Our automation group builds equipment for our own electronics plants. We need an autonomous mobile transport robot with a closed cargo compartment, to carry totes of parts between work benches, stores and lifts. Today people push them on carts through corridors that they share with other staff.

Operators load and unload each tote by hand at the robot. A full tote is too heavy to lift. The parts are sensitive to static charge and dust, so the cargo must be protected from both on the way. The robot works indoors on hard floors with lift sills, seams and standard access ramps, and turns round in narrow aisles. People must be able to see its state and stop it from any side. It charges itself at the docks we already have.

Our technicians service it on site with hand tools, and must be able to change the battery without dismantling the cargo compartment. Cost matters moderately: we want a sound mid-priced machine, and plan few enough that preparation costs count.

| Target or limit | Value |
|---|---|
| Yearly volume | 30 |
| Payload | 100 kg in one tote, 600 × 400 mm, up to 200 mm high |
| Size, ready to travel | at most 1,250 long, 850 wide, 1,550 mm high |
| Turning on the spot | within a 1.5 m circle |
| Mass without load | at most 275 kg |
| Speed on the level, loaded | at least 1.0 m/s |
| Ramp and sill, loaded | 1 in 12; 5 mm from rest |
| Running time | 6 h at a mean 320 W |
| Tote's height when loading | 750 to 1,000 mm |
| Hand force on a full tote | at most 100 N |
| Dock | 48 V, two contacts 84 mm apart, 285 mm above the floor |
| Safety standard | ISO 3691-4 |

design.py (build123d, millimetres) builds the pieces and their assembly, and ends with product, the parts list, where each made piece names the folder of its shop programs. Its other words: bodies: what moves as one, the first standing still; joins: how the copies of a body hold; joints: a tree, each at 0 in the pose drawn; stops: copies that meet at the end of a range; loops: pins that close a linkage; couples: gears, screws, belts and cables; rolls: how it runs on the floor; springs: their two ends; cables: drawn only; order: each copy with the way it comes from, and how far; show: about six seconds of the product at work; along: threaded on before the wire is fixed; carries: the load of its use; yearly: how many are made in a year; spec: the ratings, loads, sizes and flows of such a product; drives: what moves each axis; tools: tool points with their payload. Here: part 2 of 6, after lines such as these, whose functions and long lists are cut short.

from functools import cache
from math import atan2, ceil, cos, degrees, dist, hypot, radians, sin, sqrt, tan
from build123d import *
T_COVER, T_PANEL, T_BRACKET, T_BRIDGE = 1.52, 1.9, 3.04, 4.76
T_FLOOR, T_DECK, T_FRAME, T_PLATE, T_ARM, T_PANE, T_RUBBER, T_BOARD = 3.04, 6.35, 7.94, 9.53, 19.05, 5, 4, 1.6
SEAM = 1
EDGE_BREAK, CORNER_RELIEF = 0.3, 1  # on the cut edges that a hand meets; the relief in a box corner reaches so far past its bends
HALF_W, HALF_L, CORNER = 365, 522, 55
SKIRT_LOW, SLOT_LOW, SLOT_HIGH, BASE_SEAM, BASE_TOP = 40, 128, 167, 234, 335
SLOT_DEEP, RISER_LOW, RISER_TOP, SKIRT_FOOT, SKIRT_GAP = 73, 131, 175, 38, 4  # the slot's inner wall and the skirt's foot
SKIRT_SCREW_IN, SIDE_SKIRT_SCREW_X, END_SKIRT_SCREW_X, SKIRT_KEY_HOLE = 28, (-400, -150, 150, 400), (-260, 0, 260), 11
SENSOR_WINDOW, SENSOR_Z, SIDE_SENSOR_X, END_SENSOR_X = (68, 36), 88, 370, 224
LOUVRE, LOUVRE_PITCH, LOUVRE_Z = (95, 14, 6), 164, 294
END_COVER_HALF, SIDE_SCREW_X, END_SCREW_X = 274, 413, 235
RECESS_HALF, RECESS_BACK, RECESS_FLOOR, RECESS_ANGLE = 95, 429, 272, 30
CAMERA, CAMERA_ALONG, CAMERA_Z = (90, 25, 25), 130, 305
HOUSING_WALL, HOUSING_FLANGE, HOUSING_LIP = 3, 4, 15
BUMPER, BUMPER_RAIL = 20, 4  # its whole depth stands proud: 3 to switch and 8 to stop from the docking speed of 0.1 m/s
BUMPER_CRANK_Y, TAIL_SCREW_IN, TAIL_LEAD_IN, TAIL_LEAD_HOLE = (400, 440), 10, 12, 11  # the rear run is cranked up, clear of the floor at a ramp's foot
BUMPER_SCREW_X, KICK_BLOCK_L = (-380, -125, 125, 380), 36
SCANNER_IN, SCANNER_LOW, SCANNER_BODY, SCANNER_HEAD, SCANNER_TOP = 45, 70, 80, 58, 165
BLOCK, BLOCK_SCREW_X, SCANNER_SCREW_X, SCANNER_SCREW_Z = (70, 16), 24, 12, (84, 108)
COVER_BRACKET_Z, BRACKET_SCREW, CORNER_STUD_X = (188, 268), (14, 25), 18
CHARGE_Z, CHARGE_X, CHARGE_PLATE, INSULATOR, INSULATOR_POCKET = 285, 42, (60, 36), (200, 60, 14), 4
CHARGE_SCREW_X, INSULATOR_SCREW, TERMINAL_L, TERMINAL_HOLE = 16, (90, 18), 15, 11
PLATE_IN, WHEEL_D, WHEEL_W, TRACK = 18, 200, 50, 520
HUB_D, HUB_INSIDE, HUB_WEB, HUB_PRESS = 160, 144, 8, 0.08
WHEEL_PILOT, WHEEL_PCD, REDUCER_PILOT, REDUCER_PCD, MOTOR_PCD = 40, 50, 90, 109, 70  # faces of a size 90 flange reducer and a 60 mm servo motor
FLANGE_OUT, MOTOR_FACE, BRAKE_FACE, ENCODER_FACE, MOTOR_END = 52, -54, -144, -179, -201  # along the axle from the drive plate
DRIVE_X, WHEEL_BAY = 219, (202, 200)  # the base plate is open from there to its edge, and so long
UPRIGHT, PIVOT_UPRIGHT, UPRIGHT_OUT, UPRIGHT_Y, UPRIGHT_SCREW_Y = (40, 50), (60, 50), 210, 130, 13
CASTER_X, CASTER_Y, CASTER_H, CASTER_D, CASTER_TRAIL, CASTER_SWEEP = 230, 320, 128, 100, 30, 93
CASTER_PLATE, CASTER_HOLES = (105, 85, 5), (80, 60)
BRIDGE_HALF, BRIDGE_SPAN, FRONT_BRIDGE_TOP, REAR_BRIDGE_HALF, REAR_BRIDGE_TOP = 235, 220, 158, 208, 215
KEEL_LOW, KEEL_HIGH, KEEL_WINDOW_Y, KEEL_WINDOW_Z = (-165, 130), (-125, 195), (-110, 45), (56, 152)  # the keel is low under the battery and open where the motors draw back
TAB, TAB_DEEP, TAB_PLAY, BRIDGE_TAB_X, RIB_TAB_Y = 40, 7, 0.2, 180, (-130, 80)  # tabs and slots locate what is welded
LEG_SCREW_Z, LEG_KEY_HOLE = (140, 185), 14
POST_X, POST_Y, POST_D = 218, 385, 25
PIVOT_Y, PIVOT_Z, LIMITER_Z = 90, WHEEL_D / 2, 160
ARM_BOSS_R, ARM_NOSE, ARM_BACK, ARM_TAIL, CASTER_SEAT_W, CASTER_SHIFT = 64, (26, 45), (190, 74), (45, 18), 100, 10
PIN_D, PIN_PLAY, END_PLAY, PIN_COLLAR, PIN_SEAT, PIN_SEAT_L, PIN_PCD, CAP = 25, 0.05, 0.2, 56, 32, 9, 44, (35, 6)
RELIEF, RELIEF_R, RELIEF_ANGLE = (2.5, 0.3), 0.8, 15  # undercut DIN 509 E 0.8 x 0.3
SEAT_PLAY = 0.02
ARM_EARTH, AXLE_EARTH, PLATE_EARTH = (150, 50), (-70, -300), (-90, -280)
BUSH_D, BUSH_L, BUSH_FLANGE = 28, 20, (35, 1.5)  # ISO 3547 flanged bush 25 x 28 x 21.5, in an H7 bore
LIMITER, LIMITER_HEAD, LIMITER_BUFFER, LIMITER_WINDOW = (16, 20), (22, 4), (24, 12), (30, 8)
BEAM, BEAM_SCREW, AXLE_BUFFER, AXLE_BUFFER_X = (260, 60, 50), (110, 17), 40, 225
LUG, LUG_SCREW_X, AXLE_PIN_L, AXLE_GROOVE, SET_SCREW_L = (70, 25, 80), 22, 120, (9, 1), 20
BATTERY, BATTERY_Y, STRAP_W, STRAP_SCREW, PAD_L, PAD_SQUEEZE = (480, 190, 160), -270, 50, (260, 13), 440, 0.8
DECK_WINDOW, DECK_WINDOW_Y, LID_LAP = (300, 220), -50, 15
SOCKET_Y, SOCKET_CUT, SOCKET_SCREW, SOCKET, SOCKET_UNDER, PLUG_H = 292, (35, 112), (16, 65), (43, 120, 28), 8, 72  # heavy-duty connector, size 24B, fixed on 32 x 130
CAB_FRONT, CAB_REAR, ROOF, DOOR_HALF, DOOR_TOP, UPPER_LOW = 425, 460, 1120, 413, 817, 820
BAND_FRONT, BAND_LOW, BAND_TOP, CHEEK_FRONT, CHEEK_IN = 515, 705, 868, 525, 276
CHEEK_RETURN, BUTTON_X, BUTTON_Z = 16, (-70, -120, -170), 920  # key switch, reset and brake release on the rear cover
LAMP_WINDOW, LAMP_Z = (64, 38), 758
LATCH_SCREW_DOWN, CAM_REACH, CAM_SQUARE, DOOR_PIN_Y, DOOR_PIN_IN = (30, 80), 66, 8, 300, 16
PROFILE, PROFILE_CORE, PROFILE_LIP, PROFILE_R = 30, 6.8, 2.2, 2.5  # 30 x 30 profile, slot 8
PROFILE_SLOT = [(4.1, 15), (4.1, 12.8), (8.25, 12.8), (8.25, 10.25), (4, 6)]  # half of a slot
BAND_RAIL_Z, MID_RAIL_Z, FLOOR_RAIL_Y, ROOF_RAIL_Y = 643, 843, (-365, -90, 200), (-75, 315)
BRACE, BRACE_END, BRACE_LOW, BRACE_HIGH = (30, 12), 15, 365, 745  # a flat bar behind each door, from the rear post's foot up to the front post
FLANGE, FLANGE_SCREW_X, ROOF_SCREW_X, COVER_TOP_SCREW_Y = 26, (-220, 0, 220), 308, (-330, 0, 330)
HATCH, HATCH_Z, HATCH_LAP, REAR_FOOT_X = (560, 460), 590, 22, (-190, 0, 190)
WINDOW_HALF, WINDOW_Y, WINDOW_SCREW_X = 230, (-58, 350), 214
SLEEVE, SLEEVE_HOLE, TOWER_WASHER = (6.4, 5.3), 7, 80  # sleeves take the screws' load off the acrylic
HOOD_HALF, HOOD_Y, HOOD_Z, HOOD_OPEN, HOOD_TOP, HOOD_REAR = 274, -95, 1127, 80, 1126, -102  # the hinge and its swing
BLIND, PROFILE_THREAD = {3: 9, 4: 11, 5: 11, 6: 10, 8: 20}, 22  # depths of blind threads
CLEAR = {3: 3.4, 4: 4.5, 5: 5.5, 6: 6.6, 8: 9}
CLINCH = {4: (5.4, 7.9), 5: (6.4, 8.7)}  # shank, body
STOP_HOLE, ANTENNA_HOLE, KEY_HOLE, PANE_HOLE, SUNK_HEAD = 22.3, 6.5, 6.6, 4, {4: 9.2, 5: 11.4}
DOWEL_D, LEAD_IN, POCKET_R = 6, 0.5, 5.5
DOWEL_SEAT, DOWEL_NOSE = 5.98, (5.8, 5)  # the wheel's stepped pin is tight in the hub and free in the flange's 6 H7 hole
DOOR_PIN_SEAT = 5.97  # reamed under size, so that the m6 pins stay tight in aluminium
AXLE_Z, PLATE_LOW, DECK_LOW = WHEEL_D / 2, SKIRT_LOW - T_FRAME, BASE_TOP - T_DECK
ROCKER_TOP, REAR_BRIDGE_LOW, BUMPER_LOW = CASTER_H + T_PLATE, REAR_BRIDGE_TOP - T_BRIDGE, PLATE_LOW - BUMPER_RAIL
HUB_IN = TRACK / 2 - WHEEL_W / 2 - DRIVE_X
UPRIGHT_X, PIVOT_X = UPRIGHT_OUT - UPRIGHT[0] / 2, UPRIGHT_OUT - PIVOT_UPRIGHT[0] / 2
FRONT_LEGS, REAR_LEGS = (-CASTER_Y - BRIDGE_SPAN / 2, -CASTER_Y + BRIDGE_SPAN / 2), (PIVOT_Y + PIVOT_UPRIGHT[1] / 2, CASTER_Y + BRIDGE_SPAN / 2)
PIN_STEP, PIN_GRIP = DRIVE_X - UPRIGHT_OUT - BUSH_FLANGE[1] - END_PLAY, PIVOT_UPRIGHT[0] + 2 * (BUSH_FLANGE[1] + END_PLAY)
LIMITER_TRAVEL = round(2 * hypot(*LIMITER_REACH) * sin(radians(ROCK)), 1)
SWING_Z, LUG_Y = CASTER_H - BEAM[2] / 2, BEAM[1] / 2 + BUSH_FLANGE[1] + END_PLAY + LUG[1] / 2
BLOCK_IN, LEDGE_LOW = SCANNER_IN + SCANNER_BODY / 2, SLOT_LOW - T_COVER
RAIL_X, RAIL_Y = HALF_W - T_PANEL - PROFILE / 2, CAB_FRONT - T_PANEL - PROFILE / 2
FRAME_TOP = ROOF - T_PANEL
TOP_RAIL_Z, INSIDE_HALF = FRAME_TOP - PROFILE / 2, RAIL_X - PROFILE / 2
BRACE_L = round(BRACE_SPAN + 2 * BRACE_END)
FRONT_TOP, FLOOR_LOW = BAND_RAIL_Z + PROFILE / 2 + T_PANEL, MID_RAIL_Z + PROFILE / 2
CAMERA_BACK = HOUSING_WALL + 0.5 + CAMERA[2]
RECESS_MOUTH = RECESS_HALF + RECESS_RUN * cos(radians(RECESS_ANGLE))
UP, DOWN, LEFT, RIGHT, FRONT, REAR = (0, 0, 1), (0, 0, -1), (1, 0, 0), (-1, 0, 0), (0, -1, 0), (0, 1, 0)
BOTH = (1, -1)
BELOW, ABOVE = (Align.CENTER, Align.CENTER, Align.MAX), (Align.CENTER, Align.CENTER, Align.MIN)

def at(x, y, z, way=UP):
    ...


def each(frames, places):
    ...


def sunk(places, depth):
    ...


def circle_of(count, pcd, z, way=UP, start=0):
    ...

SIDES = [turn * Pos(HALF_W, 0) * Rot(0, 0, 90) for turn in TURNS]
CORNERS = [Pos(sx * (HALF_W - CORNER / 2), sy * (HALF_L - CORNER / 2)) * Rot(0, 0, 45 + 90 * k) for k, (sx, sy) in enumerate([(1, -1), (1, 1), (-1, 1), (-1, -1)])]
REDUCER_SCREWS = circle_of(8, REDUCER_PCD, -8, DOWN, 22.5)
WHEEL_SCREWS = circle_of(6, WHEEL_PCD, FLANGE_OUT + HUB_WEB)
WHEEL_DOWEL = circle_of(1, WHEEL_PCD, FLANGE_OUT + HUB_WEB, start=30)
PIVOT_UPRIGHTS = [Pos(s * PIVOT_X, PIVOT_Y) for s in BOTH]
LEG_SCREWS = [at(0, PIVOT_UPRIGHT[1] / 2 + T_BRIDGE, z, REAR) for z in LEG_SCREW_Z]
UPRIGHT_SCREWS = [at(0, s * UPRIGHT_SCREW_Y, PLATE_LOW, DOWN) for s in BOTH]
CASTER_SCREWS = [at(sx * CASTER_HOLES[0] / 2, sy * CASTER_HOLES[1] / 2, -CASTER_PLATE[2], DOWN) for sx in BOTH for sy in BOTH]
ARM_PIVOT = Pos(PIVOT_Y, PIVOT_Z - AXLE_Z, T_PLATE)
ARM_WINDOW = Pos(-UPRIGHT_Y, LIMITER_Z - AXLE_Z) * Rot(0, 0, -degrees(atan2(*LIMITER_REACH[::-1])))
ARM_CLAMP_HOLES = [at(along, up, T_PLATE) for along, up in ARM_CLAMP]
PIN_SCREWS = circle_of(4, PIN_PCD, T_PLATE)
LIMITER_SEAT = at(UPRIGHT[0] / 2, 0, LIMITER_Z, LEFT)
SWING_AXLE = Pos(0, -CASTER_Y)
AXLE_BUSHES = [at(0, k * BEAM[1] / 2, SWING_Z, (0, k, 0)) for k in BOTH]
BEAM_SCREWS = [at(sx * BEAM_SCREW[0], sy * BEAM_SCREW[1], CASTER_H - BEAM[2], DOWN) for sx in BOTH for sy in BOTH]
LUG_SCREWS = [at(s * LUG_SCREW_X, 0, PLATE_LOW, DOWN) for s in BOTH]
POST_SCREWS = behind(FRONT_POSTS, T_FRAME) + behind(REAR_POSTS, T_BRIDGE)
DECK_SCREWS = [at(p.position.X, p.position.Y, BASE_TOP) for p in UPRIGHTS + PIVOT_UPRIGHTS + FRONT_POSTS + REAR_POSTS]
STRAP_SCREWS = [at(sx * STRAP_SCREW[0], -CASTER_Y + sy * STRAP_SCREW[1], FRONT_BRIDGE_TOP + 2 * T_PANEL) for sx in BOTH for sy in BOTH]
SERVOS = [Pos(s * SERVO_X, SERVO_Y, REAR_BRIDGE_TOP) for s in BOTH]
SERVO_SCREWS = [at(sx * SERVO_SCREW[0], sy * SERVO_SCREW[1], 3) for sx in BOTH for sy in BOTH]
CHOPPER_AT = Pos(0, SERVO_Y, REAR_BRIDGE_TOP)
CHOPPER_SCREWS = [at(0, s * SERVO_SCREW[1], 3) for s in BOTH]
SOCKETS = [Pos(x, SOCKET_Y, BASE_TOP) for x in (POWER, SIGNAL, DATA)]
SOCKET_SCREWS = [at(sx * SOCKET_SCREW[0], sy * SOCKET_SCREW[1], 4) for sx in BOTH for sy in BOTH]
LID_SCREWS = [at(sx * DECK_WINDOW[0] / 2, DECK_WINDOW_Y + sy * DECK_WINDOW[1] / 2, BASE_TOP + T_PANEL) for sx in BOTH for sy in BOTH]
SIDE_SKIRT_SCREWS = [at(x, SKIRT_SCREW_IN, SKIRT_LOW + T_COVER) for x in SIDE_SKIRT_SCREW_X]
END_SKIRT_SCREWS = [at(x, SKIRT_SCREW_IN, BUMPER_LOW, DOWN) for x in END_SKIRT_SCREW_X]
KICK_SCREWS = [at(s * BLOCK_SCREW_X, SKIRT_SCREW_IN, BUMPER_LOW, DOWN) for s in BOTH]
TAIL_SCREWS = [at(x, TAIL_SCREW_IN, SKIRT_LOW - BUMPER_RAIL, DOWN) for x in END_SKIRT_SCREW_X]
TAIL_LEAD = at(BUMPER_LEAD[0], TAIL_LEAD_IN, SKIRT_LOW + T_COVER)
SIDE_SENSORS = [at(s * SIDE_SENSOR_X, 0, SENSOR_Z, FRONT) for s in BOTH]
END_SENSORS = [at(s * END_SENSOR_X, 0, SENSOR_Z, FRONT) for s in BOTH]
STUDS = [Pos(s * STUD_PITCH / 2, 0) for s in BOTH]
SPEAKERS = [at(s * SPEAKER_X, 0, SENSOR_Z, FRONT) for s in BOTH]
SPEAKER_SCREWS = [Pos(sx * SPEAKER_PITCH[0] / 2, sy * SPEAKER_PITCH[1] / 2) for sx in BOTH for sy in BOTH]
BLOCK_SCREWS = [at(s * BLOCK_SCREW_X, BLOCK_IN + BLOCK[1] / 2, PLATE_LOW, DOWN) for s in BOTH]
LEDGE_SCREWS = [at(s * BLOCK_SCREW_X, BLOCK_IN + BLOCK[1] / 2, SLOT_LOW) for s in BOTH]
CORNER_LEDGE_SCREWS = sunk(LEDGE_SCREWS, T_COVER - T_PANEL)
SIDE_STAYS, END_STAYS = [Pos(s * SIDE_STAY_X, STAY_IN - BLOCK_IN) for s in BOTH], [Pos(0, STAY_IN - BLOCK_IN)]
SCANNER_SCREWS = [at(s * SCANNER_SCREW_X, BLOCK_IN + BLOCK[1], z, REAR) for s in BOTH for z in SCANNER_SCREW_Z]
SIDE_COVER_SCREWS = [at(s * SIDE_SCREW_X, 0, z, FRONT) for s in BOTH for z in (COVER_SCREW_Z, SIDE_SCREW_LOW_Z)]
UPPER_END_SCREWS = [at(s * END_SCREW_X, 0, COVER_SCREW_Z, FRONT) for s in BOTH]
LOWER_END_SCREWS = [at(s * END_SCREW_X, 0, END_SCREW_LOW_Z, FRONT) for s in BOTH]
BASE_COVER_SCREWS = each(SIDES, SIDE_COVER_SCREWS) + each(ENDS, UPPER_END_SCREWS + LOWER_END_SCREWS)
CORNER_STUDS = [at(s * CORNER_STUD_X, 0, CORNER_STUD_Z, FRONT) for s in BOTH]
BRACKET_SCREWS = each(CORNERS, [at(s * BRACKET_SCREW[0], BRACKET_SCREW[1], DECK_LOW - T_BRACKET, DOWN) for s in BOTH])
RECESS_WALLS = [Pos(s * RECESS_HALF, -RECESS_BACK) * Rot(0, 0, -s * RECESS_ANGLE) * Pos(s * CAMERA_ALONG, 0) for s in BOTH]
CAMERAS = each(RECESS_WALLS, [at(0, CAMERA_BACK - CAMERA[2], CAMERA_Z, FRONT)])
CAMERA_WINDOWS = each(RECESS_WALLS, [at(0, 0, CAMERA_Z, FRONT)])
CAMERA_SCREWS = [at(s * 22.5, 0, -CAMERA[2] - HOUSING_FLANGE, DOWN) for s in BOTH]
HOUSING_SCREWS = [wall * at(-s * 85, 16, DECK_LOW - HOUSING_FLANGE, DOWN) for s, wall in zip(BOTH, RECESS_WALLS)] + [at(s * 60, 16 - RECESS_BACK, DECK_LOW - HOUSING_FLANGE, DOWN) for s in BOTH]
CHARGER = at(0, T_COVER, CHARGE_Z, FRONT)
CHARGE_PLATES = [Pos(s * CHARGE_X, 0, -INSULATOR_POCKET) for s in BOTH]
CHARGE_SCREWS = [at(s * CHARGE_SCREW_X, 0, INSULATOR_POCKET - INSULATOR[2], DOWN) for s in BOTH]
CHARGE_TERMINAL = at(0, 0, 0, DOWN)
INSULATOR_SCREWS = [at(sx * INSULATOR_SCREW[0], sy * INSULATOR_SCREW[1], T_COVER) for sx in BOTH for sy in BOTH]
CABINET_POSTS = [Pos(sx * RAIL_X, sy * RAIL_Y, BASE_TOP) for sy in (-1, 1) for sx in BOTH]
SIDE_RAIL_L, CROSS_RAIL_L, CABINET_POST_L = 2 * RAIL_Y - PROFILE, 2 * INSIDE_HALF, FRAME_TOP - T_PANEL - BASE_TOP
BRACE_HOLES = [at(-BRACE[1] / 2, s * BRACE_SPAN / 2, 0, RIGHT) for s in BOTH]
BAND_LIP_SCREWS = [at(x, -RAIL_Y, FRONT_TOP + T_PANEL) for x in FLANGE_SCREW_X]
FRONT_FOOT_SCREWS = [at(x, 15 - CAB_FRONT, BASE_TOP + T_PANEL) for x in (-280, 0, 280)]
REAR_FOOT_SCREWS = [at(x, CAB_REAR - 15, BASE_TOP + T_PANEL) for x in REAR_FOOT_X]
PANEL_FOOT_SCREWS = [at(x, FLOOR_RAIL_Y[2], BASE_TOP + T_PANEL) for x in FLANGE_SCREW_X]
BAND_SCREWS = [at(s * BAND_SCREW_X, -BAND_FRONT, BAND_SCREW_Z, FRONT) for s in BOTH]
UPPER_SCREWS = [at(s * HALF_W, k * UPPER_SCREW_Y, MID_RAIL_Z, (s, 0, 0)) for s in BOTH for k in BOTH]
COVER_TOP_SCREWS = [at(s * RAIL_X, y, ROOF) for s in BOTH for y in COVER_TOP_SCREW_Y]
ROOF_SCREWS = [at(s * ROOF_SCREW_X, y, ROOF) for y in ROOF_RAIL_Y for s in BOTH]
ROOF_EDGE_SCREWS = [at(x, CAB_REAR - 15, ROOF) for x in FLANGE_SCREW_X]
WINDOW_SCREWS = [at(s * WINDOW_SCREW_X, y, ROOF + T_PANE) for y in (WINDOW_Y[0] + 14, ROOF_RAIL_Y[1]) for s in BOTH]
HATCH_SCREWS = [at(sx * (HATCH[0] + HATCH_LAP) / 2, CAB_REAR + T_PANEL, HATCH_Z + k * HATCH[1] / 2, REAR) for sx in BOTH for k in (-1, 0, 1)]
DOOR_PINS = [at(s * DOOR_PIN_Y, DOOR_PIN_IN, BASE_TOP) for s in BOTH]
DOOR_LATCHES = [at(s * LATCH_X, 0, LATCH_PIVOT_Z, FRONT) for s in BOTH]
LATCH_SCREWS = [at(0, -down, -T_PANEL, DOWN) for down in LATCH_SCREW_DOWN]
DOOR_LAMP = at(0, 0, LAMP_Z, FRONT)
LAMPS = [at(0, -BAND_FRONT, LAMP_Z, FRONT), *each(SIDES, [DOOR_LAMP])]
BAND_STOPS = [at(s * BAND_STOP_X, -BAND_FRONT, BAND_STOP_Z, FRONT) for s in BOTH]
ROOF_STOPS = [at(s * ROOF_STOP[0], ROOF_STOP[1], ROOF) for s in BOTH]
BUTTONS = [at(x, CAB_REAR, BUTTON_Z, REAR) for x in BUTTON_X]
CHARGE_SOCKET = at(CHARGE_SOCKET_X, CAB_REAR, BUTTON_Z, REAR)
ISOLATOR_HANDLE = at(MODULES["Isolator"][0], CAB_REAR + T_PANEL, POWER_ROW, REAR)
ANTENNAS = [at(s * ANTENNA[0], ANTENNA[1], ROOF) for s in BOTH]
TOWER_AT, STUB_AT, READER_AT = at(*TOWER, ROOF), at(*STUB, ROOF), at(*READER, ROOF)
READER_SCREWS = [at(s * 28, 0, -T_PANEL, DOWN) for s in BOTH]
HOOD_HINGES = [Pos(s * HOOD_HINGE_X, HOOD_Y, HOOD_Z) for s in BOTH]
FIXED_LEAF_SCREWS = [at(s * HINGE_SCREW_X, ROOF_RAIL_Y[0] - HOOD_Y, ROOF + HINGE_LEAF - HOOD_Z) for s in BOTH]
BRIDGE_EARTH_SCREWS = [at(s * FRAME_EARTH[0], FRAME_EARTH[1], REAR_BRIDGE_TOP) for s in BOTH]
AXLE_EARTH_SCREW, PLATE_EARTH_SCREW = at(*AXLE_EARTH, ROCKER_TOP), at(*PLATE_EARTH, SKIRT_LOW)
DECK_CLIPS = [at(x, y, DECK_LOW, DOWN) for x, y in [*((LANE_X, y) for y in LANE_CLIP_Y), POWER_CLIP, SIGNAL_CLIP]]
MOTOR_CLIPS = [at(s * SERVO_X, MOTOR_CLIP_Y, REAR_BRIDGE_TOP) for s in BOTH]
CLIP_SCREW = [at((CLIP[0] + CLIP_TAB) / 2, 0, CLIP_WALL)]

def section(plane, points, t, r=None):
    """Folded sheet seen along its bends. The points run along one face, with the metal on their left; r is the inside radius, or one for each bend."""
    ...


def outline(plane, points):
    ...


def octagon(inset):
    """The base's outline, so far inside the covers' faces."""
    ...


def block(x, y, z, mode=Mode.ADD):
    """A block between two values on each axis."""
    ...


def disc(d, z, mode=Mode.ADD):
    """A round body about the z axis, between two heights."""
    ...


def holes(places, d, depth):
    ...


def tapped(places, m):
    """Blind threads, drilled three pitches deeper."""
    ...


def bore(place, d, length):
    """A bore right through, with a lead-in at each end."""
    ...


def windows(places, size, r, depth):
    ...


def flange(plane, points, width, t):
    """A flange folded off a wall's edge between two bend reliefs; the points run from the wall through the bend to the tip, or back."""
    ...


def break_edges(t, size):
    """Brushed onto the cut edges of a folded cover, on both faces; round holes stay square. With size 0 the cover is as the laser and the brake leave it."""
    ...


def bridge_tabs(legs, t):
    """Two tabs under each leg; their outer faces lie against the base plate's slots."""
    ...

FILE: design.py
def make_front_bridge():
    """Spans the swing axle, ends its swing and carries the battery."""
    front, rear = FRONT_LEGS
    with BuildPart() as bridge:
        extrude(section(Plane.YZ, [(rear, SKIRT_LOW), (rear, FRONT_BRIDGE_TOP), (front, FRONT_BRIDGE_TOP), (front, SKIRT_LOW)], T_FRAME, 10), BRIDGE_HALF, both=True)
        bridge_tabs(FRONT_LEGS, T_FRAME)
        with BuildSketch(Plane.XY.offset(FRONT_BRIDGE_TOP)):
            with Locations((0, -CASTER_Y)):
                RectangleRounded(2 * sum(STRAP_SCREW), 110, 12)
        extrude(amount=-T_FRAME)
        windows([at(0, -CASTER_Y, FRONT_BRIDGE_TOP)], (280, 110), 20, T_FRAME)
        holes(POST_SCREWS[:2], CLEAR[8], 20)
        holes(STRAP_SCREWS, 6, 20)
    return bridge.part


def make_frame_rib():
    """The keel: runs from bridge to bridge. A motor draws back into its window, moves forward past its reducer, and lifts out through the deck."""
    front, rear = FRONT_LEGS[1], REAR_LEGS[0]
    with BuildPart() as rib:
        with BuildSketch():
            Polygon((front, SKIRT_LOW), (rear, SKIRT_LOW), (rear, KEEL_HIGH[1]), KEEL_HIGH, KEEL_LOW, (front, KEEL_LOW[1]), align=None)
            with Locations((KEEL_WINDOW_Y[0], KEEL_WINDOW_Z[0])):
                RectangleRounded(KEEL_WINDOW_Y[1] - KEEL_WINDOW_Y[0], KEEL_WINDOW_Z[1] - KEEL_WINDOW_Z[0], 10, align=(Align.MIN, Align.MIN), mode=Mode.SUBTRACT)
            with Locations((PIVOT_Y, PIVOT_Z)):  # for the key of the pin caps' screws
                Circle(LEG_KEY_HOLE / 2, mode=Mode.SUBTRACT)
        extrude(amount=T_FRAME)
        for y in RIB_TAB_Y:
            block((y - TAB / 2, y + TAB / 2), (SKIRT_LOW - TAB_DEEP, SKIRT_LOW), (0, T_FRAME))
    return rib.part


def make_rear_bridge():
    """Its front leg holds both pivot uprights in one plane, which sets the wheels' toe; its top carries the servo drives and the rear posts."""
    front, rear = REAR_LEGS
    with BuildPart() as bridge:
        extrude(section(Plane.YZ, [(rear, SKIRT_LOW), (rear, REAR_BRIDGE_TOP), (front, REAR_BRIDGE_TOP), (front, SKIRT_LOW)], T_BRIDGE, 6), REAR_BRIDGE_HALF, both=True)
        bridge_tabs(REAR_LEGS, T_BRIDGE)
        with BuildSketch(Plane.XY.offset(REAR_BRIDGE_LOW)):
            with Locations((0, POST_Y)):
                RectangleRounded(2 * BRIDGE_HALF, 40, 10)
        extrude(amount=T_BRIDGE)
        windows([at(0, rear, SKIRT_LOW, REAR)], (280, 230), 20, T_BRIDGE)
        windows([at(s * 80, front, 120, FRONT) for s in BOTH], (100, 90), 20, T_BRIDGE)
        holes(each(PIVOT_UPRIGHTS, LEG_SCREWS) + POST_SCREWS[2:], CLEAR[8], 10)
        holes([at(s * PIVOT_X, rear, z, REAR) for s in BOTH for z in LEG_SCREW_Z], LEG_KEY_HOLE, T_BRIDGE)
        holes(each(MOTOR_CLIPS, CLIP_SCREW), 5, 10)
        holes(each(SERVOS, SERVO_SCREWS) + each([CHOPPER_AT], CHOPPER_SCREWS) + BRIDGE_EARTH_SCREWS, 4, 10)
    return bridge.part


def make_rocker_arm():
    """Carries the reducer ahead of its pivot and the rear caster behind it; the window in its nose ends the swing. One piece serves both sides."""
    seat, tail, belly = ROCKER_TOP - AXLE_Z, CASTER_Y + ARM_TAIL[0], 0.7 * ARM_BOSS_R
    nose = [tuple((ARM_WINDOW * Pos(sx * ARM_NOSE[0], sy * ARM_NOSE[1])).position)[:2] for sx, sy in ((1, 1), (-1, 1), (-1, -1))]
    with BuildPart() as arm:
        with BuildSketch():
            Polygon(*nose, (-belly, -belly), (PIVOT_Y + PIN_COLLAR / 2, -belly), (CASTER_Y - CASTER_SEAT_W, seat), (tail, seat), (tail, seat + ARM_TAIL[1]), ARM_BACK, (0, ARM_BACK[1]), align=None)
            Circle(ARM_BOSS_R)
            with Locations((CASTER_Y, seat - TAB_DEEP / 2)):
                Rectangle(TAB, TAB_DEEP)
        extrude(amount=T_PLATE)
        windows(sunk([ARM_WINDOW], -T_PLATE), (LIMITER_WINDOW[0], LIMITER_TRAVEL + LIMITER_BUFFER[0]), LIMITER_WINDOW[1], T_PLATE)
        bore(at(0, 0, T_PLATE), REDUCER_PILOT, T_PLATE)
        bore(ARM_PIVOT, PIN_SEAT, T_PLATE)
        holes(REDUCER_SCREWS, 5, 20)
        holes(each([ARM_PIVOT], PIN_SCREWS) + ARM_CLAMP_HOLES, CLEAR[6], 20)
        holes([at(*ARM_EARTH, T_PLATE)], 4, T_PLATE)
    return arm.part


def make_rocker_plate():
    """The rear caster's seat under the arm's tail."""
    with BuildPart() as plate:
        with BuildSketch():
            RectangleRounded(CASTER_PLATE[0], CASTER_SEAT_W, 12)
            with Locations((DRIVE_X + T_PLATE / 2 - CASTER_X, 0)):
                Rectangle(T_PLATE + 2 * TAB_PLAY, TAB + 2 * TAB_PLAY, mode=Mode.SUBTRACT)
        extrude(amount=T_PLATE)
        holes(CASTER_SCREWS, 8, 20)
    return plate.part


def make_rocker_pin():
    """Its collar is bolted to the arm's inner face, so that it turns in the bushes only."""
    r, seat, end = (PIN_D - PIN_PLAY) / 2, (PIN_SEAT - SEAT_PLAY) / 2, -PIN_STEP - PIN_GRIP
    (wide, deep), flat = RELIEF, RELIEF[0] - RELIEF[1] / tan(radians(RELIEF_ANGLE))
    with BuildPart() as pin:
        with BuildSketch(Plane.XZ):
            Polygon((0, end), (r - 1, end), (r, end + 1), (r, -PIN_STEP - wide), (r - deep, -PIN_STEP - flat), (r - deep, -PIN_STEP), (PIN_COLLAR / 2, -PIN_STEP), (PIN_COLLAR / 2, 0),
                    (seat - deep, 0), (seat - deep, flat), (seat, wide), (seat, PIN_SEAT_L - LEAD_IN), (seat - LEAD_IN, PIN_SEAT_L), (0, PIN_SEAT_L), align=None)
            fillet([vertices().sort_by_distance(corner)[0] for corner in ((r - deep, -PIN_STEP, 0), (seat - deep, 0, 0))], RELIEF_R)
        revolve(axis=Axis.Z)
        tapped([at(0, 0, end, DOWN)], 8)
        holes(sunk(PIN_SCREWS, T_PLATE), 6, PIN_STEP)
    return pin.part


def make_pin_cap():
    with BuildPart() as cap:
        disc(CAP[0], (0, CAP[1]))
        chamfer(cap.edges().filter_by(GeomType.CIRCLE).sort_by(Axis.Z)[-1], 1)
        holes([at(0, 0, CAP[1])], CLEAR[8], CAP[1])
    return cap.part


def make_limiter_post():
    (d, length), (head, thick) = LIMITER, LIMITER_HEAD
    with BuildPart() as post:
        with BuildSketch(Plane.XZ):
            Polygon((0, 0), (d / 2 - LEAD_IN, 0), (d / 2, LEAD_IN), (d / 2, length), (head / 2, length), (head / 2, length + thick), (0, length + thick), align=None)
        revolve(axis=Axis.Z)
        holes([at(0, 0, length + thick)], CLEAR[8], length + thick)
    return post.part


def make_axle_plate():
    """Carries both front casters and swings about the robot's length, so that they share their load evenly."""
    with BuildPart() as plate:
        with BuildSketch(Plane.XY.offset(CASTER_H)):
            RectangleRounded(2 * CASTER_X + CASTER_PLATE[0], CASTER_SEAT_W, 12)
        extrude(amount=T_PLATE)
        holes(each([Pos(s * CASTER_X, 0, CASTER_H) for s in BOTH], CASTER_SCREWS) + sunk(BEAM_SCREWS, BEAM[2]), 8, 20)
        holes([SWING_AXLE.inverse() * AXLE_EARTH_SCREW], 4, T_PLATE)
    return plate.part


def make_axle_beam():
    with BuildPart() as beam:
        with Locations((0, 0, SWING_Z)):
            Box(*BEAM)
        bore(AXLE_BUSHES[0], BUSH_D, BEAM[1])
        holes(BEAM_SCREWS, CLEAR[8], BEAM[2])
    return beam.part


def make_axle_lug():
    with BuildPart() as lug:
        with Locations((0, 0, SKIRT_LOW)):
            Box(*LUG, align=ABOVE)
        bore(at(0, LUG[1] / 2, SWING_Z, REAR), PIN_D, LUG[1])
        holes([at(LUG[0] / 2, 0, SWING_Z, LEFT)], 8, LUG[0] / 2)
        tapped(sunk(LUG_SCREWS, T_FRAME), 8)
    return lug.part


def make_axle_pin():
    """A set screw in each lug bears in a groove."""
    d = PIN_D - PIN_PLAY
    with BuildPart() as pin:
        disc(d, (-AXLE_PIN_L / 2, AXLE_PIN_L / 2))
        chamfer(pin.edges().filter_by(GeomType.CIRCLE), 1)
        with BuildSketch(Plane.XZ):
            with Locations(*[(d / 2, s * LUG_Y) for s in BOTH]):
                Rectangle(2 * AXLE_GROOVE[1], AXLE_GROOVE[0])
        revolve(axis=Axis.Z, mode=Mode.SUBTRACT)
    return pin.part


def make_axle_buffer():
    with BuildPart() as buffer:
        with BuildSketch():
            RectangleRounded(AXLE_BUFFER, AXLE_BUFFER, 5)
        extrude(amount=T_RUBBER)
    return buffer.part


def upright(size):
    """Stands on the base plate and takes the deck on its top."""
    block((-size[0] / 2, size[0] / 2), (-size[1] / 2, size[1] / 2), (SKIRT_LOW, DECK_LOW))
    tapped(sunk(UPRIGHT_SCREWS, T_FRAME) + [at(0, 0, DECK_LOW)], 8)


def make_upright():
    """Carries a rocker's limiter on its outer face."""
    with BuildPart() as post:
        upright(UPRIGHT)
        tapped([LIMITER_SEAT], 8)
    return post.part


def make_pivot_upright():
    """Both bushes of a rocker sit in its one bore."""
    with BuildPart() as post:
        upright(PIVOT_UPRIGHT)
        bore(at(PIVOT_UPRIGHT[0] / 2, 0, PIVOT_Z, LEFT), BUSH_D, PIVOT_UPRIGHT[0])
        tapped(sunk(LEG_SCREWS, T_BRIDGE), 8)
    return post.part


def make_deck_post(foot):
    with BuildPart() as post:
        disc(POST_D, (0, DECK_LOW - foot))
        chamfer(post.edges().filter_by(GeomType.CIRCLE), 0.5)
        tapped([at(0, 0, 0, DOWN), at(0, 0, DECK_LOW - foot)], 8)
    return post.part


def make_front_post():
    return make_deck_post(FRONT_BRIDGE_TOP)


def make_rear_post():
    return make_deck_post(REAR_BRIDGE_TOP)


# ================================================================ drive units
def make_wheel_hub():
    rim, inside, pilot = (HUB_D + HUB_PRESS) / 2, HUB_INSIDE / 2, WHEEL_PILOT / 2
    out, web = HUB_IN + WHEEL_W, FLANGE_OUT + HUB_WEB
    with BuildPart() as hub:
        with BuildSketch(Plane.XZ):
            Polygon((pilot, FLANGE_OUT + 0.5), (pilot + 0.5, FLANGE_OUT), (inside, FLANGE_OUT), (inside, HUB_IN), (rim - 1, HUB_IN), (rim, HUB_IN + 1),
                    (rim, out), (inside, out), (inside, web), (pilot, web), align=None)
        revolve(axis=Axis.Z)
        holes(WHEEL_SCREWS, CLEAR[6], HUB_WEB)
        holes(WHEEL_DOWEL, DOWEL_SEAT, HUB_WEB)
    return hub.part


# ================================================================ battery cradle and charge contacts
def make_battery_tray():
    """Open at both ends: with the side cover and the strap off, the battery slides out over the skirt, between the front post and the upright."""
    front, rear = (BATTERY_Y + s * (BATTERY[1] / 2 + 2 * T_PANEL + 0.5) for s in (-1, 1))
    low = FRONT_BRIDGE_TOP
    with BuildPart() as tray:
        extrude(section(Plane.YZ, [(front, low + 25), (front, low), (rear, low), (rear, low + 25)], T_PANEL), BATTERY[0] / 2, both=True)
        block((-STRAP_SCREW[0] - 12, STRAP_SCREW[0] + 12), (-CASTER_Y - STRAP_W / 2, -CASTER_Y + STRAP_W / 2), (low, low + T_PANEL))
        holes(STRAP_SCREWS, CLEAR[6], 10)
    return tray.part


def make_battery_strap():
    foot, side, tip = FRONT_BRIDGE_TOP + 2 * T_PANEL, BATTERY[0] / 2 + 2 * T_PANEL, STRAP_SCREW[0] + 12
    top = foot + BATTERY[2] + T_RUBBER - PAD_SQUEEZE
    with BuildPart() as strap:
        extrude(section(Plane.XZ.offset(CASTER_Y), [(tip, foot), (side, foot), (side, top), (-side, top), (-side, foot), (-tip, foot)], T_PANEL), STRAP_W / 2, both=True)
        holes(STRAP_SCREWS, CLEAR[6], 10)
    return strap.part


def make_battery_pad():
    """Reaches to the strap's legs, where the strap is stiff enough to squeeze it."""
    with BuildPart() as pad:
        with BuildSketch():
            RectangleRounded(PAD_L, STRAP_W - 10, 5)
        extrude(amount=-T_RUBBER)
    return pad.part


def make_charge_insulator():
    with BuildPart() as insulator:
        Box(*INSULATOR, align=BELOW)
        windows([Pos(s * CHARGE_X, 0) for s in BOTH], [size + 1 for size in CHARGE_PLATE], POCKET_R, INSULATOR_POCKET)
        holes(each(CHARGE_PLATES, CHARGE_SCREWS), CLEAR[5], INSULATOR[2])
        holes(CHARGE_PLATES, TERMINAL_HOLE, INSULATOR[2])
        holes(INSULATOR_SCREWS, CLEAR[4], 20)
    return insulator.part


def make_charge_plate():
    with BuildPart() as plate:
        with BuildSketch():
            RectangleRounded(*CHARGE_PLATE, 6)
        extrude(amount=T_DECK)
        holes(CHARGE_SCREWS + [CHARGE_TERMINAL], 5, 20)
    return plate.part


# ================================================================ skirts and base covers
def make_skirt(edge, length, stays, sensors, screws=(), speakers=(), leads=()):
    """Face, foot and the floor of the scanner slot, folded from one blank and mitred toward the corners.
    An end skirt also has the slot's inner wall, and clinch nuts for its screws; a side skirt is screwed down from above, through key holes."""
    half, fold = length / 2 - SKIRT_GAP, 2 * T_COVER
    inner, wall = half - SLOT_DEEP + 2, [(SLOT_DEEP, RISER_TOP)] if screws else []
    with BuildPart() as skirt:
        extrude(section(Plane.YZ, [*wall, (SLOT_DEEP, SLOT_LOW), (0, SLOT_LOW), (0, SKIRT_LOW), (SKIRT_FOOT, SKIRT_LOW)], T_COVER), half, both=True)
        with BuildSketch(Plane.XY.offset(SKIRT_LOW)):
            Polygon((half, fold + 0.5), (half, SLOT_DEEP + 5), (inner, SLOT_DEEP + 5), (inner, SLOT_DEEP - fold), align=None)
            mirror(about=Plane.YZ)
        extrude(amount=RISER_TOP, mode=Mode.SUBTRACT)
        windows(sensors, SENSOR_WINDOW, 2, T_COVER)
        break_edges(T_COVER, edge)
        holes(each(sensors, STUDS), 3, T_COVER)  # clinch studs
        holes(each(stays, LEDGE_SCREWS), CLEAR[4], T_COVER)
        if screws:
            holes(screws, CLINCH[5][0], 20)
        else:
            holes(SIDE_SKIRT_SCREWS, CLEAR[5] + 1, T_COVER)
            holes([at(x, SKIRT_SCREW_IN, SLOT_LOW) for x in SIDE_SKIRT_SCREW_X], SKIRT_KEY_HOLE, T_COVER)
        if speakers:
            holes(each(speakers, SPEAKER_SCREWS), CLEAR[3], T_COVER)
            holes(each(speakers, [Pos(0, 0), *circle_of(6, 14, 0)]), 2.5, T_COVER)
        if leads:
            holes(leads, TAIL_LEAD_HOLE, T_COVER)
    return skirt.part

def make_side_skirt(edge=EDGE_BREAK):
    return make_skirt(edge, 2 * (HALF_L - CORNER), SIDE_STAYS, SIDE_SENSORS)


def make_front_skirt(edge=EDGE_BREAK):
    return make_skirt(edge, 2 * (HALF_W - CORNER), END_STAYS, END_SENSORS, END_SKIRT_SCREWS, SPEAKERS)


def make_rear_skirt(edge=EDGE_BREAK):
    return make_skirt(edge, 2 * (HALF_W - CORNER), END_STAYS, END_SENSORS, END_SKIRT_SCREWS + TAIL_SCREWS, leads=[TAIL_LEAD])


def make_corner_skirt(scanner=False):
    deep, ledge = round(SLOT_DEEP * sqrt(2)), LEDGE_LOW + T_PANEL
    with BuildPart() as skirt:
        extrude(section(Plane.YZ, [(deep, RISER_TOP), (deep, ledge), (0, ledge), (0, SKIRT_LOW + SEAM)], T_PANEL), 38, both=True)
        holes(CORNER_LEDGE_SCREWS, CLEAR[4], T_PANEL)
        if scanner:
            holes([at(0, SCANNER_IN, ledge)], SCANNER_HEAD + 4, T_PANEL)
    return skirt.part


def make_scanner_skirt():
    return make_corner_skirt(True)


def make_skirt_block():
    """Stands on the base plate, holds a skirt's ledge against a kick and, on two corners, carries a scanner"""
    with BuildPart() as stand:
        block((-BLOCK[0] / 2, BLOCK[0] / 2), (BLOCK_IN, BLOCK_IN + BLOCK[1]), (SKIRT_LOW, LEDGE_LOW))
        tapped(sunk(BLOCK_SCREWS, T_FRAME), 5)
        tapped(sunk(LEDGE_SCREWS, T_COVER), 4)
        holes(SCANNER_SCREWS, CLEAR[5], BLOCK[1])
    return stand.part


def make_kick_block():
    """Lies on the base plate behind a corner skirt's lower edge, so that a knock goes into the frame and not into the scanner"""
    with BuildPart() as kick:
        block((-BLOCK[0] / 2, BLOCK[0] / 2), (SKIRT_FOOT - KICK_BLOCK_L, SKIRT_FOOT), (SKIRT_LOW, SKIRT_LOW + BLOCK[1]))
        holes(sunk(KICK_SCREWS, BUMPER_RAIL + T_FRAME), 5, BLOCK[1])
    return kick.part


def make_louvre(edge=0):
    length, width, height = LOUVRE
    with BuildPart() as louvre:
        extrude(outline(Plane.YZ, [(-width / 2, 0), (width / 2, 0), (-width / 2, height)]), length / 2, both=True)
        extrude(outline(Plane.XZ, [(-length / 2, 0), (length / 2, 0), (length / 2 - height, height), (height - length / 2, height)]), width, both=True, mode=Mode.INTERSECT)
        if edge:
            chamfer(faces().sort_by(Axis.Y)[0].edges().sort_by(Axis.Z)[1:], edge)
    return louvre.part


LOUVRES = [at((k - 1.5) * LOUVRE_PITCH, 0, LOUVRE_Z, FRONT) for k in range(4)]


def make_side_cover(edge=EDGE_BREAK):
    """Folded in as the roof and the inner wall of the scanner slot, so that taking it off frees the battery's way."""
    with BuildPart() as cover:
        extrude(section(Plane.YZ, [(0, BASE_TOP - SEAM), (0, SLOT_HIGH), (SLOT_DEEP - 4, SLOT_HIGH), (SLOT_DEEP - 4, RISER_LOW)], T_COVER), CAB_FRONT - SEAM, both=True)
        break_edges(T_COVER, edge)
        holes(SIDE_COVER_SCREWS, CLEAR[4], T_COVER)
        if edge:  # the punch's blank has neither louvres nor broken edges
            with Locations(*LOUVRES):
                add(make_louvre(edge))
            with Locations(*sunk(LOUVRES, T_COVER)):
                add(make_louvre(), mode=Mode.SUBTRACT)
            with Locations(*each(LOUVRES, [Pos(0, -LOUVRE[1] / 2) * Rot(45, 0, 0)])):  # the sill under each hood is broken too
                Box(LOUVRE[0] - 4 * T_COVER, sqrt(2) * edge, sqrt(2) * edge, mode=Mode.SUBTRACT)
    return cover.part


def make_lower_end_cover(edge=EDGE_BREAK):
    with BuildPart() as cover:
        extrude(section(Plane.YZ, [(0, BASE_SEAM), (0, SLOT_HIGH), (SLOT_DEEP - 2, SLOT_HIGH)], T_COVER), END_COVER_HALF, both=True)
        break_edges(T_COVER, edge)
        holes(LOWER_END_SCREWS, CLEAR[4], T_COVER)
    return cover.part


def make_upper_end_cover(front, edge):
    side, inner = HALF_L - CAB_FRONT, HALF_W - CORNER
    with BuildPart() as cover:
        plan = [(-HALF_W, side), (-HALF_W, CORNER), (-inner, 0), (inner, 0), (HALF_W, CORNER), (HALF_W, side)]
        extrude(section(Plane.XY.offset(BASE_SEAM + SEAM), plan, T_COVER), BASE_TOP - BASE_SEAM - SEAM, dir=UP)
        holes(UPPER_END_SCREWS, CLEAR[4], T_COVER)
        if front:
            windows([at(0, 0, BASE_TOP, FRONT)], (2 * round(RECESS_MOUTH), 2 * (BASE_TOP - RECESS_FLOOR)), 2, T_COVER)
        else:  # window for the charge contacts
            windows([at(0, 0, CHARGE_Z, FRONT)], (2 * CHARGE_X + CHARGE_PLATE[0] + 16, CHARGE_PLATE[1] + 16), 8, T_COVER)
            holes(each([CHARGER], INSULATOR_SCREWS), CLEAR[4], T_COVER)
        break_edges(T_COVER, edge)
    return cover.part


def make_front_cover(edge=EDGE_BREAK):
    return make_upper_end_cover(True, edge)


def make_charge_cover(edge=EDGE_BREAK):
    return make_upper_end_cover(False, edge)


def make_corner_cover():
    with BuildPart() as cover:
        plan = [(END_COVER_HALF + SEAM, -HALF_L), *octagon(0)[:2], (HALF_W, -CAB_FRONT)]
        extrude(section(Plane.XY.offset(SLOT_HIGH), plan, T_COVER), BASE_SEAM - SLOT_HIGH, dir=UP)
        holes(each(CORNERS[:1], CORNER_STUDS), 4, T_COVER)  # clinch studs
    return cover.part


def make_left_cover_bracket():
    """Hangs under a corner of the deck and takes the screws of three covers"""
    low, high = COVER_BRACKET_Z
    with BuildPart() as bracket:
        plan = [(END_SCREW_X - 12, T_COVER - HALF_L), *octagon(T_COVER)[:2], (HALF_W - T_COVER, 12 - SIDE_SCREW_X)]
        extrude(section(Plane.XY.offset(low), plan, T_BRACKET), high - low, dir=UP)
        extrude(section(Plane(CORNERS[0] * Plane.YZ.location), [(BRACKET_SCREW[1] + 12, DECK_LOW), (T_COVER, DECK_LOW), (T_COVER, high)], T_BRACKET), 24, both=True)
        holes(BASE_COVER_SCREWS, 4, 10)
        holes(each(CORNERS[:1], CORNER_STUDS), CLEAR[4], 10)
        holes(BRACKET_SCREWS[:2], CLEAR[5], 10)
    return bracket.part


def mirrored(part):
    with BuildPart() as other:
        add(mirror(part, about=Plane.YZ, mode=Mode.PRIVATE))
    return other.part


def make_right_cover_bracket():
    return mirrored(make_left_cover_bracket())


def recess_plan(off):
    """The camera recess seen from above, its walls moved inward by off."""
    slope, face = tan(radians(RECESS_ANGLE)), T_COVER - HALF_L
    corner = RECESS_HALF + off * tan(radians(RECESS_ANGLE / 2))
    mouth = corner + (off - RECESS_BACK - face) / slope
    return [(-mouth, face), (mouth, face), (corner, off - RECESS_BACK), (-corner, off - RECESS_BACK)]


def make_camera_housing():
    """Lines the recess in the base's front and holds both cameras behind its slanted walls."""
    back, face, end = CAMERA_BACK, T_COVER - HALF_L, RECESS_MOUTH + HOUSING_LIP
    with BuildPart() as housing:
        extrude(outline(Plane.XY.offset(RECESS_FLOOR - HOUSING_WALL), recess_plan(HOUSING_WALL)), DECK_LOW - RECESS_FLOOR + HOUSING_WALL)
        extrude(outline(Plane.XY.offset(DECK_LOW - HOUSING_FLANGE), recess_plan(24)), HOUSING_FLANGE)
        for s in BOTH:  # each slanted wall ends in a lip behind the front cover
            block((s * RECESS_MOUTH, s * end), (face, face + HOUSING_WALL), (RECESS_FLOOR - HOUSING_WALL, DECK_LOW))
            block((s * end, s * HALF_W), (-HALF_L, 0), (RECESS_FLOOR, BASE_TOP), Mode.SUBTRACT)
        for wall in RECESS_WALLS:  # a hanger behind each camera
            hanger = [(HOUSING_WALL, DECK_LOW), (HOUSING_WALL, DECK_LOW - HOUSING_FLANGE), (back, DECK_LOW - HOUSING_FLANGE),
                      (back, CAMERA_Z - 10), (back + HOUSING_FLANGE, CAMERA_Z - 10), (back + HOUSING_FLANGE, DECK_LOW)]
            extrude(outline(Plane(wall * Plane.YZ.location), hanger), 32, both=True)
        extrude(outline(Plane.XY.offset(RECESS_FLOOR), recess_plan(0)), BASE_TOP, mode=Mode.SUBTRACT)
        windows(CAMERA_WINDOWS, (CAMERA[0] - 2, CAMERA[1] - 5), 8, HOUSING_WALL)
        holes(each(CAMERAS, CAMERA_SCREWS), CLEAR[3], HOUSING_FLANGE)
        holes(HOUSING_SCREWS, CLEAR[4], HOUSING_FLANGE)
    return housing.part


def make_deck():
    with BuildPart() as deck:
        with BuildSketch(Plane.XY.offset(DECK_LOW)):
            Polygon(*octagon(T_PANEL), align=None)
            Polygon(*recess_plan(0), align=None, mode=Mode.SUBTRACT)
        extrude(amount=T_DECK)
        # service window, connectors' openings and fixing holes
        windows([at(0, DECK_WINDOW_Y, BASE_TOP)], DECK_WINDOW, 25, T_DECK)
        windows(SOCKETS, SOCKET_CUT, 3, T_DECK)
        holes(DECK_SCREWS + CABINET_POSTS, CLEAR[8], T_DECK)
        holes(each(SIDES, DOOR_PINS), DOOR_PIN_SEAT, T_DECK)
        holes(BRACKET_SCREWS + FRONT_FOOT_SCREWS + REAR_FOOT_SCREWS + PANEL_FOOT_SCREWS + LID_SCREWS + each(DECK_CLIPS, CLIP_SCREW), 5, 12)
        holes(HOUSING_SCREWS + each(SOCKETS, SOCKET_SCREWS), 4, 12)
    return deck.part


def make_deck_lid():
    """Shuts the service window, so that no dust rises from the floor into the cabinet"""
    with BuildPart() as lid:
        with BuildSketch(Plane.XY.offset(BASE_TOP)):
            with Locations((0, DECK_WINDOW_Y)):
                RectangleRounded(*[size + 2 * LID_LAP for size in DECK_WINDOW], 10)
        extrude(amount=T_PANEL)
        holes(LID_SCREWS, CLEAR[5], T_PANEL)
    return lid.part


# ================================================================ cabinet frame
def make_profile(length, ends, across=(), along=()):
    """A sawn length of slotted profile with tapped ends, and key holes for the screws that join other rails to it."""
    with BuildPart() as rail:
        with BuildSketch():
            RectangleRounded(PROFILE, PROFILE, PROFILE_R)
            with PolarLocations(0, 4):
                Polygon(*[(-x, y) for x, y in PROFILE_SLOT], *PROFILE_SLOT[::-1], align=None, mode=Mode.SUBTRACT)
            Circle(PROFILE_CORE / 2, mode=Mode.SUBTRACT)
        extrude(amount=length)
        holes([at(0, 0, 0, DOWN), at(0, 0, length)][:ends], 8, PROFILE_THREAD)
        if across:
            holes([at(PROFILE / 2, 0, z, LEFT) for z in across] + [at(0, PROFILE / 2, z, REAR) for z in along], KEY_HOLE, PROFILE)
    return rail.part


def make_cabinet_post():
    return make_profile(CABINET_POST_L, 1, [BAND_RAIL_Z - BASE_TOP], [MID_RAIL_Z - BASE_TOP, TOP_RAIL_Z - BASE_TOP])


def make_mid_rail():
    return make_profile(SIDE_RAIL_L, 2, [y + SIDE_RAIL_L / 2 for y in FLOOR_RAIL_Y])


def make_top_rail():
    return make_profile(SIDE_RAIL_L, 2, [y + SIDE_RAIL_L / 2 for y in ROOF_RAIL_Y])


def make_cross_rail():
    return make_profile(CROSS_RAIL_L, 2)


def make_side_brace():
    """Keeps the door's opening square when the robot stops with a tote"""
    width, thick = BRACE
    with BuildPart() as brace:
        Box(thick, BRACE_L, width)
        holes(BRACE_HOLES, CLEAR[8], thick)
    return brace.part


# ================================================================ cabinet covers
def lamp_opening(place):
    windows([place], LAMP_WINDOW, 3, T_PANEL)
    holes(each([place], STUDS), 3, T_PANEL)  # clinch studs


def make_front_panel(edge=EDGE_BREAK):
    face, width = -CAB_FRONT, 2 * (INSIDE_HALF - 3)
    with BuildPart() as panel:
        plan = [(-HALF_W, -DOOR_HALF - SEAM), (-HALF_W, face), (HALF_W, face), (HALF_W, -DOOR_HALF - SEAM)]
        extrude(section(Plane.XY.offset(BASE_TOP), plan, T_PANEL), FRONT_TOP - BASE_TOP, dir=UP)
        flange(Plane.YZ, [(face, BASE_TOP + 10), (face, BASE_TOP), (face + FLANGE, BASE_TOP)], width, T_PANEL)
        flange(Plane.YZ, [(face + FLANGE + 4, FRONT_TOP), (face, FRONT_TOP), (face, FRONT_TOP - 10)], width, T_PANEL)
        break_edges(T_PANEL, edge)
        holes(FRONT_FOOT_SCREWS + BAND_LIP_SCREWS, CLEAR[5], 5)
    return panel.part


def make_control_band(edge=EDGE_BREAK):
    face, root, fold = -BAND_FRONT, 4 - CAB_FRONT, 2 * T_PANEL
    relief = fold + CORNER_RELIEF
    slope = (BAND_LOW - FRONT_TOP) / (root - face)
    short = (-CAB_FRONT - 2, FRONT_TOP + 6 * slope)
    nose = [(face + 22, BAND_TOP), (face, BAND_TOP), (face, BAND_LOW)]
    with BuildPart() as band:
        extrude(section(Plane.YZ, [*nose, short], T_PANEL), HALF_W - fold, both=True)
        with BuildSketch(Plane.YZ.offset(HALF_W - relief), Plane.YZ.offset(-HALF_W + fold)):  # corner reliefs
            with Locations(Pos(face, BAND_TOP), Pos(face, BAND_LOW) * Rot(0, 0, -degrees(atan2(slope, 1)))):
                Rectangle(2 * relief, 3 * relief)
        extrude(amount=CORNER_RELIEF, mode=Mode.SUBTRACT)
        extrude(section(Plane.YZ, [*nose, (root, FRONT_TOP), (root + FLANGE, FRONT_TOP)], T_PANEL), INSIDE_HALF - 3, both=True)  # lip
        plan = [(-HALF_W, face + 10), (-HALF_W, face), (HALF_W, face), (HALF_W, face + 10)]
        extrude(section(Plane.XY.offset(BAND_LOW + relief), plan, T_PANEL), BAND_TOP - BAND_LOW - 2 * relief, dir=UP)
        back = -DOOR_HALF - SEAM
        end = [(face + relief, BAND_LOW - relief * slope), (-CAB_FRONT, FRONT_TOP + SEAM), (back, FRONT_TOP + SEAM), (back, BAND_TOP), (face + relief, BAND_TOP)]
        for x in (HALF_W - T_PANEL, -HALF_W):
            extrude(outline(Plane.YZ.offset(x), end), T_PANEL, dir=LEFT)
        lamp_opening(LAMPS[0])
        break_edges(T_PANEL, edge)
        holes(BAND_STOPS, STOP_HOLE, T_PANEL)
        holes(BAND_SCREWS + BAND_LIP_SCREWS, CLEAR[5], T_PANEL)
    return band.part


def make_side_door(edge=EDGE_BREAK):
    """Stands on two pins in the deck and is held at the top by two latches."""
    width = 2 * (RAIL_Y - PROFILE / 2 - 5)
    with BuildPart() as door:
        block((-DOOR_HALF, DOOR_HALF), (0, T_PANEL), (BASE_TOP, DOOR_TOP))
        flange(Plane.YZ, [(0, BASE_TOP + 10), (0, BASE_TOP), (FLANGE + 2, BASE_TOP)], width, T_PANEL)
        flange(Plane.YZ, [(16, DOOR_TOP), (0, DOOR_TOP), (0, DOOR_TOP - 10)], width, T_PANEL)
        lamp_opening(DOOR_LAMP)
        break_edges(T_PANEL, edge)
        holes(DOOR_LATCHES, STOP_HOLE, T_PANEL)
        holes(each(DOOR_LATCHES, LATCH_SCREWS), CLEAR[4], T_PANEL)
        holes(sunk(DOOR_PINS, -T_PANEL), 7.5, T_PANEL)
    return door.part


def make_latch_cam():
    with BuildPart() as cam:
        with BuildSketch():
            SlotCenterPoint((0, CAM_REACH / 2), (0, CAM_REACH), 20)
            Rectangle(CAM_SQUARE + 0.3, CAM_SQUARE + 0.3, mode=Mode.SUBTRACT)
        extrude(amount=T_BRACKET)
    return cam.part


def make_left_upper_cover(edge=EDGE_BREAK):
    """The cargo bay's side, folded in at the front as a cheek beside the hood and at the top onto the rail."""
    front, fold, low = -CHEEK_FRONT, 2 * T_PANEL, BAND_TOP + 1.5
    relief = fold + CORNER_RELIEF
    with BuildPart() as cover:
        wall = [(-DOOR_HALF, UPPER_LOW), (DOOR_HALF, UPPER_LOW), (DOOR_HALF, ROOF - fold), (front + fold, ROOF - fold), (front + fold, low), (-DOOR_HALF, low)]
        extrude(outline(Plane.YZ.offset(HALF_W - T_PANEL), wall), T_PANEL, dir=LEFT)
        extrude(section(Plane.XY.offset(low), [(HALF_W - 10, front), (HALF_W, front), (HALF_W, front + 10)], T_PANEL), ROOF - fold - low, dir=UP)
        block((CHEEK_IN + 10, HALF_W - fold), (front, front + T_PANEL), (low, FRAME_TOP - 0.4))
        lip = [(CHEEK_IN, front + CHEEK_RETURN), (CHEEK_IN, front), (CHEEK_IN + 10, front)]  # turned in, so that no cut edge meets the hand
        extrude(section(Plane.XY.offset(low), lip, T_PANEL), FRAME_TOP - 0.4 - low, dir=UP)
        extrude(section(Plane.XZ.offset(-DOOR_HALF), [(HALF_W, ROOF - 10), (HALF_W, ROOF), (HALF_W - 10, ROOF)], T_PANEL), DOOR_HALF - front - fold, dir=FRONT)
        top = [(HALF_W - fold, front), (HALF_W - fold, DOOR_HALF), (INSIDE_HALF + SEAM, DOOR_HALF), (INSIDE_HALF + SEAM, HOOD_Y + 2), (CHEEK_IN, HOOD_Y + 2), (CHEEK_IN, front)]
        extrude(outline(Plane.XY.offset(FRAME_TOP), top), T_PANEL, dir=UP)
        block((HALF_W - relief, HALF_W), (front, front + relief), (ROOF - relief, ROOF), Mode.SUBTRACT)
        break_edges(T_PANEL, edge)
        holes(UPPER_SCREWS[:2] + COVER_TOP_SCREWS[:3], CLEAR[5], T_PANEL)
    return cover.part


def make_right_upper_cover(edge=EDGE_BREAK):
    return mirrored(make_left_upper_cover(edge))


def make_rear_cover(edge=EDGE_BREAK):
    width = 2 * (FLANGE_SCREW_X[2] + 25)
    with BuildPart() as cover:
        plan = [(HALF_W, DOOR_HALF + SEAM), (HALF_W, CAB_REAR), (-HALF_W, CAB_REAR), (-HALF_W, DOOR_HALF + SEAM)]
        extrude(section(Plane.XY.offset(BASE_TOP), plan, T_PANEL), FRAME_TOP - BASE_TOP, dir=UP)
        # flanges, service opening and the buttons' holes
        flange(Plane.YZ, [(CAB_REAR - FLANGE, BASE_TOP), (CAB_REAR, BASE_TOP), (CAB_REAR, BASE_TOP + 10)], width, T_PANEL)
        flange(Plane.YZ, [(CAB_REAR, FRAME_TOP - 10), (CAB_REAR, FRAME_TOP), (CAB_REAR - FLANGE, FRAME_TOP)], width, T_PANEL)
        windows([at(0, CAB_REAR, HATCH_Z, REAR)], HATCH, 15, T_PANEL)
        break_edges(T_PANEL, edge)
        holes(BUTTONS + [CHARGE_SOCKET], STOP_HOLE, T_PANEL)
        holes(REAR_FOOT_SCREWS, CLEAR[5], 5)
        holes(ROOF_EDGE_SCREWS + HATCH_SCREWS, CLINCH[5][0], 5)
    return cover.part


def make_service_hatch():
    """Covers the electrics panel; air enters at the lower slots and leaves at the upper"""
    with BuildPart() as hatch:
        with BuildSketch(Plane.XZ.offset(-CAB_REAR)):
            with Locations((0, HATCH_Z)):
                RectangleRounded(HATCH[0] + 2 * HATCH_LAP, HATCH[1] + 2 * HATCH_LAP, 10)
            with Locations((0, HATCH_Z - 160), (0, HATCH_Z + 160)):
                with GridLocations(90, 14, 4, 4):
                    SlotOverall(80, 5, mode=Mode.SUBTRACT)
        extrude(amount=-T_PANEL)
        holes([ISOLATOR_HANDLE], STOP_HOLE, T_PANEL)
        holes(HATCH_SCREWS, CLEAR[5], T_PANEL)
    return hatch.part


def make_roof():
    with BuildPart() as roof:
        with BuildSketch(Plane.XY.offset(FRAME_TOP)):
            half = [(INSIDE_HALF, HOOD_Y + 3), (INSIDE_HALF, DOOR_HALF + SEAM), (HALF_W, DOOR_HALF + SEAM), (HALF_W, CAB_REAR)]
            Polygon(*half, *[(-x, y) for x, y in half[::-1]], align=None)
            fillet(vertices().group_by(Axis.Y)[-1], 2 * T_PANEL)
        extrude(amount=T_PANEL)
        front, rear = WINDOW_Y[0] + 30, ROOF_RAIL_Y[1] - 25
        windows([at(0, (front + rear) / 2, ROOF)], (2 * WINDOW_SCREW_X - 30, rear - front), 15, T_PANEL)
        holes(ROOF_STOPS + [TOWER_AT], STOP_HOLE, T_PANEL)
        holes(ANTENNAS + [STUB_AT], ANTENNA_HOLE, T_PANEL)
        holes([READER_AT], 14, T_PANEL)
        holes(each([READER_AT], READER_SCREWS), CLEAR[4], T_PANEL)
        holes(ROOF_SCREWS + ROOF_EDGE_SCREWS + WINDOW_SCREWS[2:] + each(HOOD_HINGES, FIXED_LEAF_SCREWS), CLEAR[5], 10)
        holes(WINDOW_SCREWS[:2], CLINCH[5][0], 10)
    return roof.part


def make_tower_washer():
    """Spreads a knock on the signal tower over the roof"""
    with BuildPart() as washer:
        disc(TOWER_WASHER, (0, T_BRACKET))
        holes([at(0, 0, T_BRACKET)], STOP_HOLE, T_BRACKET)
    return washer.part


def make_roof_window():
    with BuildPart() as window:
        with BuildSketch(Plane.XY.offset(ROOF)):
            with Locations((0, sum(WINDOW_Y) / 2)):
                RectangleRounded(2 * WINDOW_HALF, WINDOW_Y[1] - WINDOW_Y[0], 8)
        extrude(amount=T_PANE)
        holes(WINDOW_SCREWS, SLEEVE_HOLE, T_PANE)
    return window.part
